We have an order from a technical college for a desktop delta robot frame, the type with three swinging arms carrying a small platform that stays level. They want the frame and linkage first, with no drives. Students move the platform by hand, and when they let go it has to stay put with a 50 g tool on it. Later they'll fit three standard hobby servos above the top. Each will work one arm through a 1.6 mm steel push wire, 20 N at most, from a 12 mm horn. The arms must be ready for that, so nobody has to remake them.

It lives on a shelf, so everything including the arms at full swing has to fit in 370 x 370 x 370 mm, and I'd like it under 2 kg so one person can carry it. The platform needs at least 170 mm of vertical travel, and 50 mm of reach in every direction at any height from 25 to 100 mm above the base. A tool body up to 25 mm across should pass through its middle. The class stands around the table, so they should see the arms working from above as well as from the sides. It's a dry room, used at normal temperatures.

Students are rough. An arm at the end of its swing should take a 30 N push at its outer end. If somebody yanks the platform, the linkage should come apart unbroken and go back together without tools. We build to order, and I expect one of these a year, so there's no second batch to spread set-up costs over. Material and bought parts should stay under 150 euros. How you make it and where you buy is up to you.

---

**What the hand and the shelf ask**

There is no motor to hold the platform, so the frame has to hold itself. That makes the hips the hard part. The other loads come from students: 30 N at the end of an arm, which I design as 36 N, and yanks on the platform.

The shelf and the stroke settle the linkage. I take 150 mm arms and 152 mm struts, with hips 22 mm from the centre and wrists 27 mm from the platform's middle. Between 15° and 80° below level, the centred platform travels from 3.8 to 199.7 mm above the base, a stroke of 196 mm. Arms of 120 mm with 122 mm struts would give only 153 mm. Arms of 180 mm with 182 mm struts would stand about 390 mm high, too tall for the shelf.

At 80° each strut still passes 40 mm from its hip axis. Further down, arm and strut would come into line and the linkage could lock, so the hips need a real stop there. It also keeps the platform's balls 0.6 mm off the base.

**A frame you can see through**

Two hexagonal plates, 324 mm over the corners, stand 314 mm apart on six M6 rods. The arms point at the middles of the sides, because at the upper stop they reach about 170 mm from the centre and must pass between the posts. Three posts would carry the weight, but they would sway twice as far. Taken as clamped at both ends, one rod gives about 2.9 N/mm over its free 278 mm. Six therefore move 2 mm under 36 N, and three would move 4 mm. The bending of the acrylic comes on top.

The top is clear acrylic, so the class sees the arms through it; the base is white acrylic. Both are 4.5 mm thick and laser-cut, which needs no tooling for a single robot. Aluminium of that thickness would hide the arms and bring the total to about 2.3 kg.

A coupling nut at each end of a rod makes the post's shoulder. The nuts are set to 314 mm in a jig and fixed with thread lock, which must cure and be wiped off first because it would craze acrylic. The lower screw heads serve as feet.

**Twelve joints that let go**

Bought rod ends would make good elbows and wrists, but twelve of them eat into 150 euros and none comes apart in a yank. I use plain 6.35 mm bearing balls between printed forks. The arm or platform grips each ball from two sides along the hip axis, and the strut's fork grips it at right angles to that. One prong swings through an 11 mm round opening behind the ball.

The seats are printed closer than the ball, by 0.05 mm a side in arm and platform and 0.1 mm in the strut, so there is no play. A lip stands in by a further 0.15 and 0.3 mm. I estimate that a strut lets go at 13 N and an arm's jaws at 34 N, so the ball stays where it belongs. The struts run in pairs 27 mm apart, which keeps the platform level.

Arms, struts and platform are solid ABS, printed flat so that the prongs bend along the layers. I estimate a peak strain of 1.16% while snapping, against about 1.2% from which ABS springs back. That is close, so a test socket comes first.

**Hips that stay where they are left**

With the platform centred at the upper stop, the platform, 50 g tool and half the struts weigh about 76 g, or 0.25 N a leg. The struts stand at 24°, so a pair pulls 0.25 / 0.40 = 0.62 N at a lever of 96 mm: 0.06 N m. The arm adds about 0.025 N m. Off centre one leg takes more; I allow 0.135 N m.

Balance springs would suit one payload only. Friction holds any payload up to its limit. Each arm ends in a fork around a 14 mm lug, with a fibre ring glued to each side of the lug. A 3 mm phosphor bronze pin runs through two flanged nylon bushes, and a coil spring on the pin draws the cheeks onto the rings. Compressed from 19.5 to 13.5 mm at 15.5 N/mm, it presses with 93 N. Two faces at a friction of 0.2 and a radius of 5 mm give 2 × 0.2 × 93 × 0.005 = 0.186 N m. At a friction of 0.15 that falls to 0.14 N m, only 3% over the need, and closing a fork that prints wide takes some of the 93 N. So the drag must be measured on the first leg, and the spring set shorter if it falls below 0.135 N m.

A nut without a spring would lose its force as the rings bed in. Here 0.1 mm costs 1.6 N, and the setting is a length anyone can measure.

**Stops for a rough hand**

A stop has to sit close to the hip, about 20 mm out, so 36 N at the elbow becomes 36 × 150 / 20 = 270 N. A bridge between the arm's cheeks takes it. At 15° two toes on the bridge meet pads under the hub, and at 80° the bridge lands on a beak of the lug.

The arm is a 27 × 3.6 mm blade with two crossed ribs, blended to 8 mm wide where they cross. There the moment is 36 × 82 = 2950 N mm on a section of about 134 mm³, or 22 MPa along the layers. At the inner corners of the arm's fork I estimate 31 MPa, and I count on 35. The pin sees 270 − 36 = 234 N. Half of that at 2.75 mm from cheek to bush middle gives about 121 MPa in bending, and drawn phosphor bronze yields above 300 MPa. The lug is loaded across its layers, where I count on only 18 MPa and estimate 13, so its feet are rounded to 5 mm.

The hub is three equal brackets, printed solid in ABS on their mounting faces and each held by three M3 screws. A leg can then be built on the bench and replaced alone.

**Ready for the wires**

Each arm has an eye drilled 1.6 mm. Over the swing its lever about the hip runs from 9.6 mm at the lower stop to 15.3 mm, and the wire travels 16 mm, within reach of a 12 mm horn. Near the upper stop 20 N gives 0.30 N m. Weight asks 0.135, the balls perhaps 0.06, and the hip 0.03 once its spring is changed for one of 15 N. The eye stands 1.2 mm to one side, so the wire rises in the middle of a 3.2 mm slot through top plate and bracket. This top plate has no holes for servo mounts; the servos will come with a second one. There are no cables yet.

**Putting it together**

Posts are set in the jig. Each bracket gets its nuts, bushes and rings, then arm, pin, spring and balls. The legs are screwed under the top plate, the posts to the base, and the top onto the posts. The struts snap onto the elbows with a hand behind the arm, and the platform comes last, pushed up into their forks. A strut that comes off goes back the same way.

**Check against the brief**

- Shelf, 370 mm each way: met; 332 mm high and within 325 × 320 mm with arms raised. That leaves 42 mm above the top plate (38 mm above its screw heads), which the later servos and their mounts must keep within.
- Under 2 kg: met, about 1.4 kg, of which the plates are 730 g.
- Stroke of 170 mm: met, 196 mm.
- Reach of 50 mm from 25 to 100 mm up: met. The hips stay between 27° and 77°, and the struts lean 19° sideways where the joints allow about 40°.
- 25 mm tool: met, the opening is 29 mm.
- Arms visible from above and from the sides: met, through the clear top and between six 6 mm rods, though the white brackets cover the hips themselves.
- Holding 50 g: to be tested, since the margin depends on the rings' friction.
- 30 N at an arm's end: to be tested; the lug and the inner corners of the arm's fork are the weak places.
- Coming apart unbroken and refitting by hand: missed for a yank straight up, which pushes the struts into their balls; to be tested for all others.
- Servo wires: lever, travel and slot fit; the force is to be tested.
- 150 euros: not costed. Plain balls, printed joints and flat laser-cut plates serve it, but material and bought parts must be priced before release.
- Dry room at normal temperatures: met; ABS and acrylic soften only near 90 °C, and dry air spares the bare steel.

The drag has a price. I estimate 4 to 7 N to lift the platform over most of the stroke, but about 18 N from the lower stop, more than the robot's 14 N weight. From the lowest 2 mm, students must lift it by the elbows. A pull on the platform there, or a 30 N push up under a raised arm, can lift or tip the loose robot, and it could fall off the table onto someone. Keeping the robot on the table is therefore missed, and it isn't released before that is solved. Plain clamps on the base would hold it down, but then it can't give way to an upward yank. At the upper stop, 68 N on the centred platform puts 68 / 3 / 0.40 × 0.096 = 5.4 N m on each hip, as much as 36 N at the elbow, and it pushes the struts into their balls instead of off them. Still to be worked out are a hold-down that bears the pull and the push yet lets go before such a yank, and where it grips a base that stands 4.6 mm off the table. Then all three loads must be tried. The model that follows has no hold-down.

design.py (build123d, millimetres) builds the pieces and their assembly, and ends with product, the parts list, where each made piece names the folder of its shop programs. Its other words: bodies: what moves as one, the first standing still; joins: how the copies of a body hold; joints: a tree, each at 0 in the pose drawn; holds_by: the pair that keeps a setting, or hand, or load; stops: copies that meet at the end of a range; loops: pins that close a linkage; order: each copy with the way it comes from, and how far; show: about six seconds of the product at work; carries: the load of its use; yearly: how many are made in a year; spec: the ratings, loads, sizes and flows of such a product; tools: tool points with their payload.

FILE: design.py
"""Frame and linkage of a desktop rotary delta robot, at the stage before its RC servos are fitted."""

from math import acos, atan2, cos, degrees, hypot, radians, sin, sqrt, tan

from build123d import *


# Frame
plate_radius = 162  # to the corners
plate_t = 4.5
plate_corner_r = 1.5
plate_gap = 314
post_count = 6
post_radius = 150
post_hole_d = 6.6
wire_slot_w = 3.2  # for the drive wires of servos that are fitted later
wire_slot_from, wire_slot_to = 28, 39

# Posts: M6 rod and DIN 6334 coupling nuts, set to the plate gap within 0.2 between the two stops of one jig and fixed
# with high-strength thread lock. That is cured and wiped off before they meet the acrylic, which it would craze.
# The ISO 7045 screws go in dry, with 0.4 N m at most (8 MPa on the acrylic)
post_d = 6
coupling_af, coupling_length = 10, 18
post_screw_length = 12
post_tip_gap = 1.5  # between screw and rod, which leaves the rod 9 of thread
pan_d, pan_h, pan_top_d = 12, 4.6, 7.3
cross_length, cross_w, cross_depth = 6.8, 1.4, 2.8

# Hub screws: ISO 4762 M3 on ISO 7089 washers, with ISO 10511 lock nuts, drawn up to 200 N (7 MPa on the acrylic)
screw_d, hub_screw_length = 3, 12
cap_d, cap_h, cap_key, cap_key_depth = 5.5, 3, 2.5, 1.6
nut_af, nut_hex_h, nut_h, nut_collar_d = 5.5, 2.4, 4, 5.2
washer_d, washer_bore, washer_t = 7, 3.2, 0.5
hub_hole_d = 3.4
hub_screws = [(43, 0, 30), (15, 17, 0), (15, -17, 0)]  # of one leg: outward, sideways, and how far the nut is turned

# Linkage: three legs, each an upper arm and two parallel struts
leg_angles = (90, 210, 330)
hip_radius = 22
hip_drop = 11  # under the top plate
# The hips stop at these angles below level, which gives a stroke of 196. The stops keep the effector off the base,
# and every strut at a lever of 40 or more about its hip, clear of the dead centres
hip_limits = (15, 80)
arm_length = 150
strut_length = 152
pair_spacing = 27
wrist_radius = 27
effector_y, effector_height = 16, 41  # where the effector stands, from the middle of the base

# Hip bracket
bracket_t = 4.4
bracket_w = 43
bracket_shoulder, bracket_tip, bracket_tip_w = 36, 48, 8
bracket_seam = 0.4
bracket_corner_r = 1.5
spare_hole_d, spare_hole_x, spare_hole_y = 2.5, 32, 13
trap_press, trap_lead = 0.1, 0.3  # the nuts are pressed into their traps
lug_w = 14
lug_in, lug_out = 12.5, 9.5  # from the hip axis
lug_corner_r, lug_foot_r = 4, 5

# Hip stops: a bridge joins the cheeks of each arm. At the upper stop its two toes land on pads beside the outer hub nut,
# and at the lower one it lands on the lug's beak, both about 20 from the hip axis. A hard hand's 36 N at the elbow, more
# than a pair of struts holds, puts 270 N on a stop, 24 MPa in the ribs and 13 MPa across the lug's layers
bridge_from, throat_x = 17, 24  # along the arm; the beak swings through the throat
bridge_under = 1.5
bridge_corner_r, throat_corner_r = 2, 4
toe_to, toe_w, toe_spacing = 21.5, 2.8, 10
pad_length, pad_h = 5.5, 3
beak_t, beak_play, beak_chamfer = 9, 1, 2.5
beak_root_x, beak_root_r, belly_drop = 13.5, 7, 4  # where the beak swells into the lug

# Hip pivot: a bent bronze pin, which turns with the arm in two flanged bushes and is threaded only beyond it
pin_bend_r, pin_tail = 3, 11
pin_thread, pin_proud = 12, 2.5  # the nut still locks when it is let back by 1
pin_sides = (1, 1, -1)  # the side of each arm from which its pin goes in
tail_angles = (40, 40, 250)  # from the arm's length; the last is turned down to clear a hub nut
hip_bore_d, hip_mouth_d = 3.03, 5  # reamed, and countersunk for the pin's bend
bush_d, bush_bore, bush_length, flange_d, flange_t = 4.5, 3.04, 5, 8, 0.75
bush_seat_d, bush_lead = 4.47, 0.3  # the seat is reamed
lead_in = 0.4

# Hip drag: a DIN 7603 fibre ring is glued to each side of the lug, round the bush's flange and proud of it. The pin's
# lock nut is run on until the spring measures its fitted length, and so presses the cheeks on the rings with 93 N at a
# radius of 5. That drags with 0.18 N m at a friction of 0.2 (1.2 N at the elbow); the linkage and its payload ask 0.135
# at most, which a friction of 0.15 still holds. For servos the spring is changed for one of 15 N
ring_d, ring_bore, ring_t = 11.9, 8.2, 1
spring_wire, spring_d, spring_coils, spring_free, spring_fitted = 1.2, 7, 7, 19.5, 13.5  # 15.5 N/mm

# Ball joints: a plain bearing ball, gripped by two crossed forks. Both are printed closer than the ball by their
# grip, so that they spring on it without play. The catch is what the ball must spread them further to come out.
ball_d = 6.35
jaw_gap = 5.1
jaw_reach = 2  # past the ball's centre
jaw_corner_r = 1
jaw_flare = 25  # degrees at which the jaws fall away from the ball, so that a strut can lean
jaw_grip, jaw_catch = 0.05, 0.15  # a side
keyhole_d, keyhole_back = 11, 6.3
lip_land, lip_lead = 0.3, 20  # a socket's lip, and the degrees at which its mouth opens

# Upper arm
blade_w, blade_t = 27, 3.6
head_w, head_from, head_full = 50, 121, 135
root_r = 5  # from the hip axis to the blade's back
nose_r = 6  # also the height of cheeks and bridge over the hip axis
root_length = 38  # where the root runs out into the blade
rib_w, rib_from, rib_to = 4, 4, 132
rib_h_elbow = 2  # at the throat they are as high as the root
rib_blend_r = 125  # keeps the ribs' full width where they cross
batten_x, batten_w, batten_h = (58, 110), 1.2, 0.4  # two fine ridges across the blade
# The eye for a servo's 1.6 push wire stands to one side, so that the wire rises from its hook in the middle of the
# wire slot, at a lever of 10 to 15 about the hip. It is drilled to the wire's size, for no play. The wire travels 16
# and bears 20 N at most: 0.24 N m on the 12 mm horn of a standard servo
eye_x, eye_z, eye_r, eye_t, eye_hole_d = 13.4, 7.4, 2.5, 3, 1.6
eye_aside = 1.2  # from the leg's plane to the eye's near face

# Strut
strut_w, strut_t = 7, 3.6
fork_w, fork_wide_back = 16, 4  # the claw before its corners are rounded, and how far behind the ball it is widest
fork_length = 16
fork_reach, fork_tip_w = 2.4, 10  # how far the prongs reach past the ball's centre, and their width there
fork_corner_r = 3
prong_gap, prong_chamfer = 4.8, 0.6
fork_slot_depth, fork_slot_r = 8, 2  # the slot lets the prongs spring
fork_relief_w, fork_relief_back = 9, 3.8  # room for the jaws when the strut leans
socket_grip, socket_catch = 0.1, 0.3  # a side

# Effector
effector_t = 3.6
station_w = 50
opening_d = 29
tool_hole_d, tool_hole_radius, tool_hole_count = 2.5, 21.5, 6

# Sizes and places that follow from those above
base_z = pan_h  # the lower screw heads are the feet
deck_z = base_z + plate_t
top_z = deck_z + plate_gap
rod_length = round(plate_gap - 2 * (post_screw_length - plate_t + post_tip_gap))
hip_z = top_z - hip_drop
headroom = hip_drop - bracket_t  # from the hip axis to the bracket
ball_z = blade_t / 2 - root_r  # of the elbow balls, from the hip axis
fork_gap = lug_w + 2 * ring_t  # as drawn shut
spring_seat = blade_w + washer_t + spring_fitted  # from the pin's tail
nut_seat = spring_seat + washer_t
pin_length = nut_seat + nut_h + pin_proud
sides = (1, -1)
elbow_balls = [(arm_length, side * pair_spacing / 2, ball_z) for side in sides]
wrist_balls = [(wrist_radius, side * pair_spacing / 2, 0) for side in sides]
legs = [Rot(0, 0, angle) for angle in leg_angles]
bracket_holes = [Pos(x, y) * Rot(0, 0, turn) for x, y, turn in hub_screws]
hub_holes = [leg * hole for leg in legs for hole in bracket_holes]
post_places = PolarLocations(post_radius, post_count, rotate=False).locations
ON_BASE = (Align.CENTER, Align.CENTER, Align.MIN)
HANGING = (Align.CENTER, Align.CENTER, Align.MAX)


def both_sides(half):
    """The corners of an outline that is symmetric about the x axis."""
    return [(x, -y) for x, y in half] + half[::-1]


def plate_outline():
    """The hexagon of both plates, with a hole for each post."""
    with BuildSketch() as outline:
        RegularPolygon(plate_radius, post_count)
        fillet(outline.vertices(), plate_corner_r)
        with Locations(post_places):
            Circle(post_hole_d / 2, mode=Mode.SUBTRACT)
    return outline.sketch


def wire_slot():
    """The slot of one leg, through top plate and hip bracket."""
    with BuildSketch() as slot:
        with Locations(((wire_slot_from + wire_slot_to) / 2, 0)):
            SlotOverall(wire_slot_to - wire_slot_from, wire_slot_w)
    return slot.sketch


def socket(grip, catch):
    """Two spherical cups that face each other along y, each drawn in by the grip.
    The ball comes in from +x, through a funnel and over a lip that stands in by the catch."""
    lip_r = ball_d / 2 - catch
    lip_end = sqrt((ball_d / 2) ** 2 - lip_r**2) + lip_land
    with BuildPart() as seat:
        with BuildSketch():
            Circle(ball_d / 2)
            Polygon((0, 0), (lip_end + lip_r, 0), (lip_end + lip_r, lip_r * (1 + tan(radians(lip_lead)))), (lip_end, lip_r), (0, lip_r), align=None)
            split(bisect_by=Plane.XZ, keep=Keep.BOTTOM)
        revolve(axis=Axis.X)
    with BuildPart() as cups:
        with Locations((0, -grip)):
            add(seat.part)
        split(bisect_by=Plane.XZ, keep=Keep.BOTTOM)
        mirror(about=Plane.XZ)
    return cups.part


def keyhole():
    """The room for a ball and a strut's prong in an arm or the effector. It opens toward +x."""
    flare_from = sqrt(ball_d**2 - jaw_gap**2) / 2
    flare_to = keyhole_back - 1
    flare_y = jaw_gap / 2 + (flare_to - flare_from) * tan(radians(jaw_flare))
    with BuildPart() as room:
        with BuildSketch():
            Polygon(*both_sides([(0, jaw_gap / 2), (flare_from, jaw_gap / 2), (flare_to, flare_y)]), align=None)
        revolve(axis=Axis.Y)
        with Locations((-keyhole_back, 0)):
            Cylinder(keyhole_d / 2, keyhole_d)
        add(socket(jaw_grip, jaw_catch))
    return room.part


def make_base_plate():
    with BuildPart() as plate:
        extrude(plate_outline(), plate_t)
    return plate.part


def make_top_plate():
    with BuildPart() as plate:
        extrude(plate_outline(), plate_t)
        with BuildSketch():
            with Locations(hub_holes):
                Circle(hub_hole_d / 2)
            with Locations(legs):
                add(wire_slot())
        extrude(amount=plate_t, mode=Mode.SUBTRACT)
    return plate.part


def lug_outline():
    """The lug seen along the hip axis, which is the origin. Its beak lies under the arm's bridge at the lower stop."""
    tip_x = throat_x - beak_play
    root, tip, heel = [Vector(x, z).rotate(Axis.Z, -hip_limits[1]) for x, z in
                       ((beak_root_x, bridge_under), (tip_x, bridge_under), (tip_x - beak_play, bridge_under - beak_t))]
    belly, feet = Vector(lug_out, -belly_drop), [Vector(x, headroom) for x in (-lug_in, lug_out)]
    with BuildSketch() as lug:
        Polygon(feet[0], heel, tip, root, belly, feet[1], align=None)
        with Locations(((lug_out - lug_in) / 2, headroom)):
            Rectangle(lug_in + lug_out + 2 * lug_foot_r + lead_in, bracket_t, align=(Align.CENTER, Align.MIN))
        for corners, radius in ((feet, lug_foot_r), ([heel, belly], lug_corner_r), ([root], beak_root_r)):
            fillet([lug.vertices().sort_by_distance(corner)[0] for corner in corners], radius)
    return lug.sketch


def make_hip_bracket():
    """One lobe of the hub. The origin is the middle of the top plate's underside."""
    apex = bracket_seam / 2 / sin(radians(60))
    seam_end = apex + bracket_w / 2 / tan(radians(60))
    half = [(seam_end, bracket_w / 2), (bracket_shoulder, bracket_w / 2), (bracket_tip, bracket_tip_w / 2)]
    with BuildPart() as bracket:
        with BuildSketch() as lobe:
            Polygon((apex, 0), *both_sides(half), align=None)
            fillet(lobe.vertices(), bracket_corner_r)
            with Locations(bracket_holes):
                Circle(hub_hole_d / 2, mode=Mode.SUBTRACT)
            with Locations([(spare_hole_x, side * spare_hole_y) for side in sides]):
                Circle(spare_hole_d / 2, mode=Mode.SUBTRACT)
        extrude(amount=-bracket_t)
        # Nut traps, each with a flat toward the wire slot or a seam
        with BuildSketch(Plane.XY.offset(-bracket_t)):
            with Locations(bracket_holes):
                RegularPolygon((nut_af - trap_press) / 2, 6, major_radius=False)
        extrude(amount=nut_hex_h, mode=Mode.SUBTRACT)
        mouths = bracket.faces().sort_by(Axis.Z)[0].inner_wires().filter_by(lambda wire: len(wire.edges()) == 6)
        chamfer(mouths.edges(), trap_lead)
        # Pads for the upper stop
        with Locations(Pos(bracket_holes[0].position)), Locations([(0, side * toe_spacing / 2, -bracket_t) for side in sides]):
            Box(pad_length, toe_w, pad_h, align=HANGING)
        # Lug for the hip's bushes, with the beak of the lower stop
        with BuildSketch(Plane.XZ):
            with Locations((hip_radius, -hip_drop)):
                add(lug_outline())
        extrude(amount=lug_w / 2, both=True)
        # The beak's tip is chamfered to pass the round corners of the arm's throat
        tip_z = bracket.part.bounding_box().min.Z
        with BuildSketch(Plane.YZ):
            with Locations([(side * lug_w / 2, tip_z) for side in sides]):
                RegularPolygon(beak_chamfer, 4)
        extrude(amount=bracket_tip, mode=Mode.SUBTRACT)
        with Locations([Plane((hip_radius, side * lug_w / 2, -hip_drop), z_dir=(0, side, 0)) for side in sides]):
            CounterSinkHole(bush_seat_d / 2, bush_seat_d / 2 + lead_in, lug_w, 90)
        # The wire slot runs on down the lug's face
        extrude(wire_slot(), -hip_drop - throat_x, mode=Mode.SUBTRACT)
    return bracket.part


def root_outline():
    """An arm's root seen along the hip axis. Its round nose covers the friction ring, and leaves the printer's bed at 45 degrees."""
    back_z = -root_r
    chin = Vector(-nose_r, 0).rotate(Axis.Z, 45)
    with BuildSketch() as root:
        with BuildLine():
            ThreePointArc((0, nose_r), (-nose_r, 0), chin)
            Polyline(chin, (chin.X + chin.Y - back_z, back_z), (root_length, back_z), (root_length, back_z + blade_t), (throat_x, nose_r), (0, nose_r))
        make_face()
    return root.sketch


def make_upper_arm():
    """The origin is the middle of the hip axis; the ribs are on the outer face, +z."""
    back_z, face_z = -root_r, blade_t - root_r
    tip_x = arm_length + jaw_reach
    rib_h, highest = nose_r - face_z, radians(hip_limits[0])
    half = [(throat_x, blade_w / 2), (head_from, blade_w / 2), (head_full, head_w / 2), (tip_x, head_w / 2)]
    toe_top = [(x, (headroom - pad_h + x * sin(highest)) / cos(highest)) for x in (toe_to, bridge_from)]
    with BuildPart() as arm:
        with BuildSketch(Plane.XZ):
            add(root_outline())
        extrude(amount=blade_w / 2, both=True)
        # The fork: two cheeks, a bridge between them, and under that the throat for the lug's beak
        for depth, ceiling, corner_r in ((bridge_from, nose_r, bridge_corner_r), (throat_x, bridge_under, throat_corner_r)):
            with BuildSketch(Plane.XY.offset(ceiling)):
                RectangleRounded(2 * depth, fork_gap, corner_r)
            extrude(amount=back_z - ceiling, mode=Mode.SUBTRACT)
        noses = arm.edges().filter_by_position(Axis.X, -nose_r, 0).filter_by(Plane.XZ)
        chamfer(noses.filter_by(lambda edge: abs(edge.center().Y) < fork_gap / 2 + lead_in), lead_in)
        with Locations([Plane((0, side * blade_w / 2, 0), z_dir=(0, side, 0)) for side in sides]):
            CounterSinkHole(hip_bore_d / 2, hip_mouth_d / 2, blade_w / 2, 90)
        with BuildSketch(Plane.XY.offset(back_z)) as blade:
            Polygon(*both_sides(half), align=None)
            fillet(blade.vertices().group_by(Axis.X)[-1], jaw_corner_r)
        extrude(amount=blade_t)
        # Two crossed ribs, blended where they cross and falling toward the elbow
        with BuildSketch(Plane.XY.offset(face_z)) as ribs:
            for side in sides:
                outer, inner = side * blade_w / 2, side * (blade_w / 2 - rib_w)
                Polygon(*[(rib_from, inner), (rib_to, -outer), (rib_to, -inner), (rib_from, outer)][::side], align=None)
            fillet(ribs.vertices().sort_by_distance(((rib_from + rib_to) / 2, 0, 0))[:2], rib_blend_r)
            split(bisect_by=Plane.YZ.offset(throat_x))
        extrude(amount=rib_h)
        split(bisect_by=Plane((throat_x, 0, nose_r), z_dir=(rib_h - rib_h_elbow, 0, rib_to - throat_x)), keep=Keep.BOTTOM)
        with Locations([(x, 0, face_z) for x in batten_x]):
            Box(batten_w, blade_w, batten_h, align=ON_BASE)
        # Toes for the upper stop
        with BuildSketch(*[Plane.XZ.offset(side * toe_spacing / 2) for side in sides]):
            Polygon((bridge_from, bridge_under), (throat_x, nose_r), *toe_top, align=None)
        extrude(amount=toe_w / 2, both=True)
        # Eye for the drive wire
        with BuildSketch(Plane.XZ.offset(-eye_aside)):
            Polygon((bridge_from, bridge_under), (bridge_from + lead_in, nose_r), (eye_x, eye_z), align=None)
            with Locations((eye_x, eye_z)):
                Circle(eye_r)
            make_hull()
            with Locations((eye_x, eye_z)):
                Circle(eye_hole_d / 2, mode=Mode.SUBTRACT)
        extrude(amount=-eye_t)
        with Locations(elbow_balls):
            add(keyhole(), mode=Mode.SUBTRACT)
    return arm.part


def make_strut():
    """A flat bar with a springy fork at each end. The origin is midway between the sockets."""
    ball_x = strut_length / 2
    relief = [(ball_x - fork_relief_back, side * (fork_relief_w / 2 - fork_slot_r)) for side in sides]
    with BuildSketch() as slot:
        with Locations((ball_x - fork_slot_depth, 0), *relief):
            Circle(fork_slot_r)
        make_hull()
        with Locations((ball_x, 0)):
            Rectangle(2 * fork_relief_back, prong_gap)
    with BuildPart() as strut:
        with BuildSketch() as bar:
            half = [(0, strut_w / 2), (ball_x - fork_length, strut_w / 2), (ball_x - fork_wide_back, fork_w / 2), (ball_x + fork_reach, fork_tip_w / 2)]
            Polygon(*both_sides(half), align=None)
            fillet([corner for group in bar.vertices().group_by(Axis.X)[1:3] for corner in group], fork_corner_r)
            add(slot.sketch, mode=Mode.SUBTRACT)
        extrude(amount=strut_t / 2, both=True)
        chamfer(strut.edges().filter_by(Axis.X).group_by(Axis.X)[-1], prong_chamfer)
        with Locations((ball_x, 0)):
            add(socket(socket_grip, socket_catch), mode=Mode.SUBTRACT)
        mirror(about=Plane.YZ)
    return strut.part


def make_effector():
    with BuildPart() as effector:
        with BuildSketch() as ring:
            with Locations(legs):
                Rectangle(wrist_radius + jaw_reach, station_w, align=(Align.MIN, Align.CENTER))
            fillet(ring.vertices().sort_by_distance((0, 0, 0))[-6:], jaw_corner_r)
            Circle(opening_d / 2, mode=Mode.SUBTRACT)
            with PolarLocations(tool_hole_radius, tool_hole_count, leg_angles[0]):
                Circle(tool_hole_d / 2, mode=Mode.SUBTRACT)
        extrude(amount=effector_t / 2, both=True)
        with Locations(legs), Locations(wrist_balls):
            add(keyhole(), mode=Mode.SUBTRACT)
    return effector.part


def make_threaded_rod():
    with BuildPart() as rod:
        Cylinder(post_d / 2, rod_length, align=HANGING)
        chamfer(rod.edges().filter_by(GeomType.CIRCLE), post_d / 10)
    return rod.part


def hex_nut(across_flats, height, thread_d):
    """A hexagon with its corners turned off at both ends, standing on z = 0."""
    with BuildPart() as nut:
        Cylinder(0.6 * across_flats, height, align=ON_BASE)
        chamfer(nut.edges().filter_by(GeomType.CIRCLE), 0.11 * across_flats)
        with BuildSketch():
            RegularPolygon(across_flats / 2, 6, major_radius=False)
            Circle(thread_d / 2, mode=Mode.SUBTRACT)
        extrude(amount=height, mode=Mode.INTERSECT)
    return nut.part


def make_coupling_nut():
    return hex_nut(coupling_af, coupling_length, post_d)


def make_lock_nut():
    with BuildPart() as nut:
        add(hex_nut(nut_af, nut_hex_h, screw_d))
        Cylinder(nut_collar_d / 2, nut_h, align=ON_BASE)
        Hole(screw_d / 2)
    return nut.part


def make_post_screw():
    with BuildPart() as screw:
        Cylinder(pan_d / 2, pan_h, align=ON_BASE)
        fillet(screw.edges().sort_by(Axis.Z)[-1], (pan_d - pan_top_d) / 2)
        Cylinder(post_d / 2, post_screw_length, align=HANGING)
        chamfer(screw.edges().sort_by(Axis.Z)[0], post_d / 10)
        # Cross recess
        with BuildSketch(Plane.XY.offset(pan_h)):
            Rectangle(cross_length, cross_w)
            Rectangle(cross_w, cross_length)
        extrude(amount=-cross_depth, mode=Mode.SUBTRACT)
    return screw.part


def make_hub_screw():
    with BuildPart() as screw:
        Cylinder(cap_d / 2, cap_h, align=ON_BASE)
        Cylinder(screw_d / 2, hub_screw_length, align=HANGING)
        chamfer([screw.edges().sort_by(Axis.Z)[end] for end in (0, -1)], screw_d / 10)
        with BuildSketch(Plane.XY.offset(cap_h)):
            RegularPolygon(cap_key / 2, 6, major_radius=False)
        extrude(amount=-cap_key_depth, mode=Mode.SUBTRACT)
    return screw.part


def make_plain_washer():
    with BuildPart() as washer:
        Cylinder(washer_d / 2, washer_t, align=ON_BASE)
        Hole(washer_bore / 2)
    return washer.part


def make_hip_pin():
    """The tail lies on z = 0 and points along +x; the shank points to -z."""
    with BuildPart() as pin:
        with BuildLine(Plane.XZ):
            FilletPolyline((0, -pin_length), (0, screw_d / 2), (pin_tail, screw_d / 2), radius=pin_bend_r)
        with BuildSketch(Plane.XY.offset(-pin_length)):
            Circle(screw_d / 2)
        sweep()
        chamfer(pin.faces().filter_by(GeomType.PLANE).edges(), screw_d / 10)
    return pin.part


def make_hip_bush():
    """The flange stands on z = 0."""
    with BuildPart() as bush:
        Cylinder(flange_d / 2, flange_t, align=ON_BASE)
        Cylinder(bush_d / 2, bush_length - flange_t, align=HANGING)
        chamfer(bush.edges().sort_by(Axis.Z)[0], bush_lead)
        Hole(bush_bore / 2)
    return bush.part


def make_friction_ring():
    with BuildPart() as ring:
        Cylinder(ring_d / 2, ring_t, align=ON_BASE)
        Hole(ring_bore / 2)
    return ring.part


def make_hip_spring():
    with BuildPart() as spring:
        Cylinder(spring_d / 2, spring_fitted, align=ON_BASE)
        Hole(spring_d / 2 - spring_wire)
    return spring.part


def make_ball():
    with BuildPart() as ball:
        Sphere(ball_d / 2)
    return ball.part


def hip_angle(leg, effector):
    """How far below level the arm of that leg stands when the effector's middle is at that point."""
    wrist = (leg.inverse() * Pos(effector)).position + Vector(wrist_radius - hip_radius, 0, -hip_z)
    arm, span = hypot(arm_length, ball_z), hypot(wrist.X, wrist.Z)
    opening = acos((arm**2 + wrist.length**2 - strut_length**2) / (2 * arm * span))
    return degrees(atan2(-wrist.Z, wrist.X) - opening + atan2(ball_z, arm_length))


def strut_place(elbow, wrist, hip_axis):
    """A strut between its two balls, with its flat sides as square to the hip axis as they can be."""
    along = (wrist - elbow).normalized()
    return Plane((elbow + wrist) / 2, x_dir=along, z_dir=hip_axis - along * hip_axis.dot(along)).location


effector_at = Vector(0, effector_y, deck_z + effector_height)
hip_angles = [hip_angle(leg, effector_at) for leg in legs]
hip_axes = [Plane(leg).y_dir for leg in legs]
hips = [leg * Pos(hip_radius, 0, hip_z) for leg in legs]
lug_faces = [hip * Rot(-side * 90, 0, 0) * Pos(0, 0, lug_w / 2) for hip in hips for side in sides]
arms = [hip * Rot(0, angle, 0) for hip, angle in zip(hips, hip_angles)]
pins = [arm * Rot(0, -tail, 0) * Rot(-side * 90, 0, 0) * Pos(0, 0, blade_w / 2) for arm, side, tail in zip(arms, pin_sides, tail_angles)]
elbows = [(arm * Pos(ball)).position for arm in arms for ball in elbow_balls]
wrists = [(Pos(effector_at) * leg * Pos(ball)).position for leg in legs for ball in wrist_balls]
struts = [strut_place(elbows[k], wrists[k], hip_axes[k // 2]) for k in range(6)]

if __name__ == "__main__":
    rod, coupling_nut, post_screw = make_threaded_rod(), make_coupling_nut(), make_post_screw()
    bracket, hub_screw, washer, lock_nut = make_hip_bracket(), make_hub_screw(), make_plain_washer(), make_lock_nut()
    upper_arm, strut, ball = make_upper_arm(), make_strut(), make_ball()
    hip_pin, hip_bush, hip_spring, friction_ring = make_hip_pin(), make_hip_bush(), make_hip_spring(), make_friction_ring()
    assembly = Compound(children=[
        Pos(0, 0, base_z) * make_base_plate(),  # Base plate-1
        Pos(0, 0, top_z) * make_top_plate(),  # Top plate-1
        *[post * Pos(0, 0, deck_z + (plate_gap + rod_length) / 2) * rod for post in post_places],  # Threaded rod
        *[post * Pos(0, 0, z) * coupling_nut for z in (deck_z, top_z - coupling_length) for post in post_places],  # Coupling nut
        *[post * Pos(0, 0, base_z) * Rot(180, 0, 0) * post_screw for post in post_places],  # Post screw
        *[post * Pos(0, 0, top_z + plate_t) * post_screw for post in post_places],  # Post screw
        *[leg * Pos(0, 0, top_z) * bracket for leg in legs],  # Hip bracket
        *[hole * Pos(0, 0, top_z + plate_t + washer_t) * hub_screw for hole in hub_holes],  # Hub screw
        *[hole * Pos(0, 0, top_z + plate_t) * washer for hole in hub_holes],  # Plain washer
        *[hole * Pos(0, 0, top_z - bracket_t + nut_hex_h) * Rot(180, 0, 0) * lock_nut for hole in hub_holes],  # Lock nut
        *[face * hip_bush for face in lug_faces],  # Hip bush
        *[face * friction_ring for face in lug_faces],  # Friction ring
        *[arm * upper_arm for arm in arms],  # Upper arm
        *[pin * hip_pin for pin in pins],  # Hip pin
        *[pin * Pos(0, 0, -seat) * washer for seat in (blade_w + washer_t, nut_seat) for pin in pins],  # Plain washer
        *[pin * Pos(0, 0, -spring_seat) * hip_spring for pin in pins],  # Hip spring
        *[pin * Pos(0, 0, -nut_seat) * Rot(180, 0, 0) * lock_nut for pin in pins],  # Lock nut
        *[Pos(centre) * ball for centre in elbows + wrists],  # Ball
        *[place * strut for place in struts],  # Strut
        Pos(effector_at) * make_effector(),  # Effector-1
    ])


def copies(name, numbers):
    return [f"{name}-{n}" for n in numbers]


def post_steps(k):
    """One post is set to length in the jig, and its threads are locked."""
    return [
        {"put": [f"Threaded rod-{k + 1}"]},
        {"put": [f"Coupling nut-{k + 1}"], "from": DOWN, "travel": 20},
        {"put": [f"Coupling nut-{k + 1 + post_count}"], "from": UP, "travel": 20},
    ]


def pivot_washers(k):
    """The washers under and over the spring of one hip."""
    return copies("Plain washer", (len(hub_holes) + k + 1, len(hub_holes) + len(legs) + k + 1))


def leg_steps(k):
    """One leg is built on the bench: nuts, bushes and rings go onto the bracket, then come arm, pivot and balls."""
    n, outward, tail_side = k + 1, Plane(arms[k]).x_dir, Plane(pins[k]).z_dir
    under_spring, over_spring = pivot_washers(k)
    return [
        {"put": [f"Hip bracket-{n}"]},
        {"put": copies("Lock nut", range(3 * k + 1, 3 * k + 4)), "from": DOWN, "travel": 10},
        *[{"put": [f"{piece}-{2 * k + i + 1}"], "from": side * hip_axes[k], "travel": 10}
          for piece in ("Hip bush", "Friction ring") for i, side in enumerate(sides)],
        {"put": [f"Upper arm-{n}"], "from": outward, "travel": 35},
        {"put": [f"Hip pin-{n}"], "from": tail_side, "travel": 55},
        *[{"put": [copy], "from": -tail_side, "travel": 25} for copy in (under_spring, f"Hip spring-{n}", over_spring)],
        {"put": [f"Lock nut-{n + len(hub_holes)}"], "from": -tail_side, "travel": 10},
        {"put": copies("Ball", (2 * k + 1, 2 * k + 2)), "from": outward, "travel": 10},
    ]


def move_to(x, y, height, seconds):
    target = Vector(x, y, deck_z + height)
    return {"move": {f"hip {name}": round(hip_angle(leg, target) - drawn, 1) for name, leg, drawn in zip(leg_names, legs, hip_angles)}, "seconds": seconds}


payload_kg = 0.05
UP, DOWN = [0, 0, 1], [0, 0, -1]
leg_names = "ABC"
strut_names = [leg + side for leg in leg_names for side in "12"]
strut_axes = [Plane(place).x_dir for place in struts]
hip_ranges = [[round(end - drawn, 1) for end in hip_limits] for drawn in hip_angles]
# x, y, height over the base, seconds: fetch on the left, set down on the right, rise, reach forward, return
pick_and_place = [(-50, 0, 70, 0.7), (-50, 0, 22, 0.6), (-50, 0, 100, 0.6), (50, 0, 100, 0.9), (50, 0, 22, 0.6),
                  (0, 0, 150, 1.1), (0, -55, 40, 0.9), (0, effector_y, effector_height, 0.6)]
white = "#f1ede6 plastic"

product = {
    "name": "RC servo delta robot frame",
    "yearly": 1,
    "pieces": {
        "Base plate": {"folder": "base_plate", "material": "acrylic", "finish": white},
        "Top plate": {"folder": "top_plate", "material": "acrylic", "finish": "clear"},
        "Hip bracket": {"folder": "hip_bracket", "material": "ABS", "finish": white},
        "Upper arm": {"folder": "upper_arm", "material": "ABS", "finish": white},
        "Strut": {"folder": "strut", "material": "ABS", "finish": white},
        "Effector": {"folder": "effector", "material": "ABS", "finish": white},
        "Hip pin": {"folder": "hip_pin", "material": "phosphor bronze", "finish": "phosphor bronze",
                    "threads": [{"male": True, "d": screw_d, "pitch": 0.5, "from": [0, 0, pin_thread - pin_length], "to": [0, 0, -pin_length]}]},
        "Hip spring": {"folder": "hip_spring", "material": "spring steel", "finish": "steel"},
        "Threaded rod": {"bought": f"ROD M{post_d}x{rod_length}", "finish": "zinc steel"},
        "Coupling nut": {"bought": f"coupling nut DIN 6334 M{post_d} x {coupling_length}", "finish": "zinc steel", "material": "steel", "grams": 8,
                         "threads": [{"male": False, "d": post_d, "pitch": 1, "from": [0, 0, 0], "to": [0, 0, coupling_length]}]},
        "Post screw": {"bought": f"ISO7045 M{post_d}x{post_screw_length}", "finish": "zinc steel"},
        "Hub screw": {"bought": f"ISO4762 M{screw_d}x{hub_screw_length}", "finish": "blackened steel"},
        "Lock nut": {"bought": f"ISO10511 M{screw_d}", "finish": "zinc steel"},
        "Plain washer": {"bought": f"ISO7089 M{screw_d}", "finish": "blackened steel"},
        "Hip bush": {"bought": f"flanged nylon bush {screw_d} x {bush_d} x {bush_length}", "finish": white, "material": "PA6", "grams": 0.1},
        "Friction ring": {"bought": "vulcanised fibre ring DIN 7603 A 8 x 12 x 1", "finish": "#8a3b2a plastic", "material": "vulcanised fibre", "grams": 0.1},
        "Ball": {"bought": f"BALL {ball_d}", "finish": "chrome"},
    },
    "bodies": {
        "frame": ["Base plate-1"],
        **{f"arm {leg}": [*[f"{piece}-{k + 1}" for piece in ("Upper arm", "Hip pin", "Hip spring")],
                          *pivot_washers(k), f"Lock nut-{k + 1 + len(hub_holes)}",
                          *copies("Ball", (2 * k + 1, 2 * k + 2))] for k, leg in enumerate(leg_names)},
        **{f"strut {name}": [f"Strut-{k + 1}"] for k, name in enumerate(strut_names)},
        "effector": ["Effector-1", *copies("Ball", range(7, 13))],
    },
    "joins": [
        *[[f"Coupling nut-{k + 1}", f"Threaded rod-{k % post_count + 1}", "glue"] for k in range(2 * post_count)],  # thread lock
        *[[f"Lock nut-{k + 1}", f"Hip bracket-{k // 3 + 1}", "press"] for k in range(len(hub_holes))],
        *[[f"Hip bush-{k + 1}", f"Hip bracket-{k // 2 + 1}", "press"] for k in range(6)],
        *[[f"Friction ring-{k + 1}", f"Hip bracket-{k // 2 + 1}", "glue"] for k in range(6)],
        *[[f"Ball-{k + 1}", f"Upper arm-{k // 2 + 1}", "snap"] for k in range(6)],
        *[[ball, "Effector-1", "snap"] for ball in copies("Ball", range(7, 13))],
        # Each fork snaps over its ball and then swivels on it, with 5 N on each prong. It lets go at a pull of about
        # 13 N, or when it is levered past its lean; arms, stops and pins bear more than that.
        *[[f"Strut-{k % 6 + 1}", f"Ball-{k + 1}", "snap"] for k in range(12)],
    ],
    "joints": [
        *[{"name": f"hip {leg}", "type": "hinge", "on": "frame", "moves": f"arm {leg}", "at": hips[k].position, "axis": hip_axes[k],
           "range": hip_ranges[k], "holds_by": [f"Friction ring-{2 * k + 1}", f"Upper arm-{k + 1}"]} for k, leg in enumerate(leg_names)],
        # Elbows and wrists follow the hips. A strut can lean about 40 degrees to each side of its leg's plane.
        *[{"name": f"elbow {name}", "type": "ball", "on": f"arm {name[0]}", "moves": f"strut {name}", "at": elbows[k], "axis": strut_axes[k]} for k, name in enumerate(strut_names)],
        {"name": "wrist A1", "type": "ball", "on": "strut A1", "moves": "effector", "at": wrists[0], "axis": strut_axes[0]},
    ],
    "stops": [{"joint": f"hip {leg}", "at": end, "between": [f"Upper arm-{k + 1}", f"Hip bracket-{k + 1}"]}
              for k, leg in enumerate(leg_names) for end in hip_ranges[k]],
    "loops": [{"type": "ball", "between": [f"strut {strut_names[k]}", "effector"], "at": wrists[k], "axis": strut_axes[k]} for k in range(1, 6)],
    # The frame stage has no drives, boards or cables: a hand moves the effector, and the hips' drag keeps it there.
    # The servos and their brackets come with the second top plate, and take hold of the arms' eyes.
    "tools": [{"on": "Effector-1", "at": effector_at, "payload_kg": payload_kg}],
    "carries": [{"on": ["Effector-1"], "newtons": round(9.81 * payload_kg, 1)}],
    "order": [
        *[{"group": f"post {k + 1}", "steps": post_steps(k)} for k in range(post_count)],
        *[{"group": f"leg {leg}", "steps": leg_steps(k)} for k, leg in enumerate(leg_names)],
        # Each leg is screwed to the top plate before the next comes; the hip's drag keeps its arm where it is
        {"group": "top", "steps": [{"put": ["Top plate-1"]}, *[step for k, leg in enumerate(leg_names) for step in (
            {"put": [f"@leg {leg}"], "from": DOWN, "travel": 40},
            {"put": copies("Plain washer", range(3 * k + 1, 3 * k + 4)), "from": UP, "travel": 10},
            {"put": copies("Hub screw", range(3 * k + 1, 3 * k + 4)), "from": UP, "travel": 20},
        )]]},
        {"group": "effector", "steps": [
            {"put": ["Effector-1"]},
            *[{"put": copies("Ball", (2 * k + 7, 2 * k + 8)), "from": Plane(leg).x_dir, "travel": 10} for k, leg in enumerate(legs)],
        ]},
        {"put": ["Base plate-1"]},
        *[step for k in range(post_count) for step in (
            {"put": [f"@post {k + 1}"], "from": UP, "travel": 20},
            {"put": [f"Post screw-{k + 1}"], "from": DOWN, "travel": 20},
        )],
        {"put": ["@top"], "from": UP, "travel": plate_gap / 2},
        {"put": copies("Post screw", range(7, 13)), "from": UP, "travel": 20},
        # The struts snap on in the finished frame, while one hand backs the arm's head. They hang from their
        # elbows, and the effector comes last, brought in below them from the front and pushed up into their forks
        *[{"put": [f"Strut-{k + 1}"], "path": [15 * strut_axes[k], post_radius * Plane(legs[k // 2]).x_dir]} for k in range(6)],
        {"put": ["@effector"], "path": [[0, 0, -15], [0, -2 * post_radius, 0]]},
    ],
    "show": [move_to(*point) for point in pick_and_place],
    "spec": {"grams": 1400, "size": [325, 280, 325]},
}
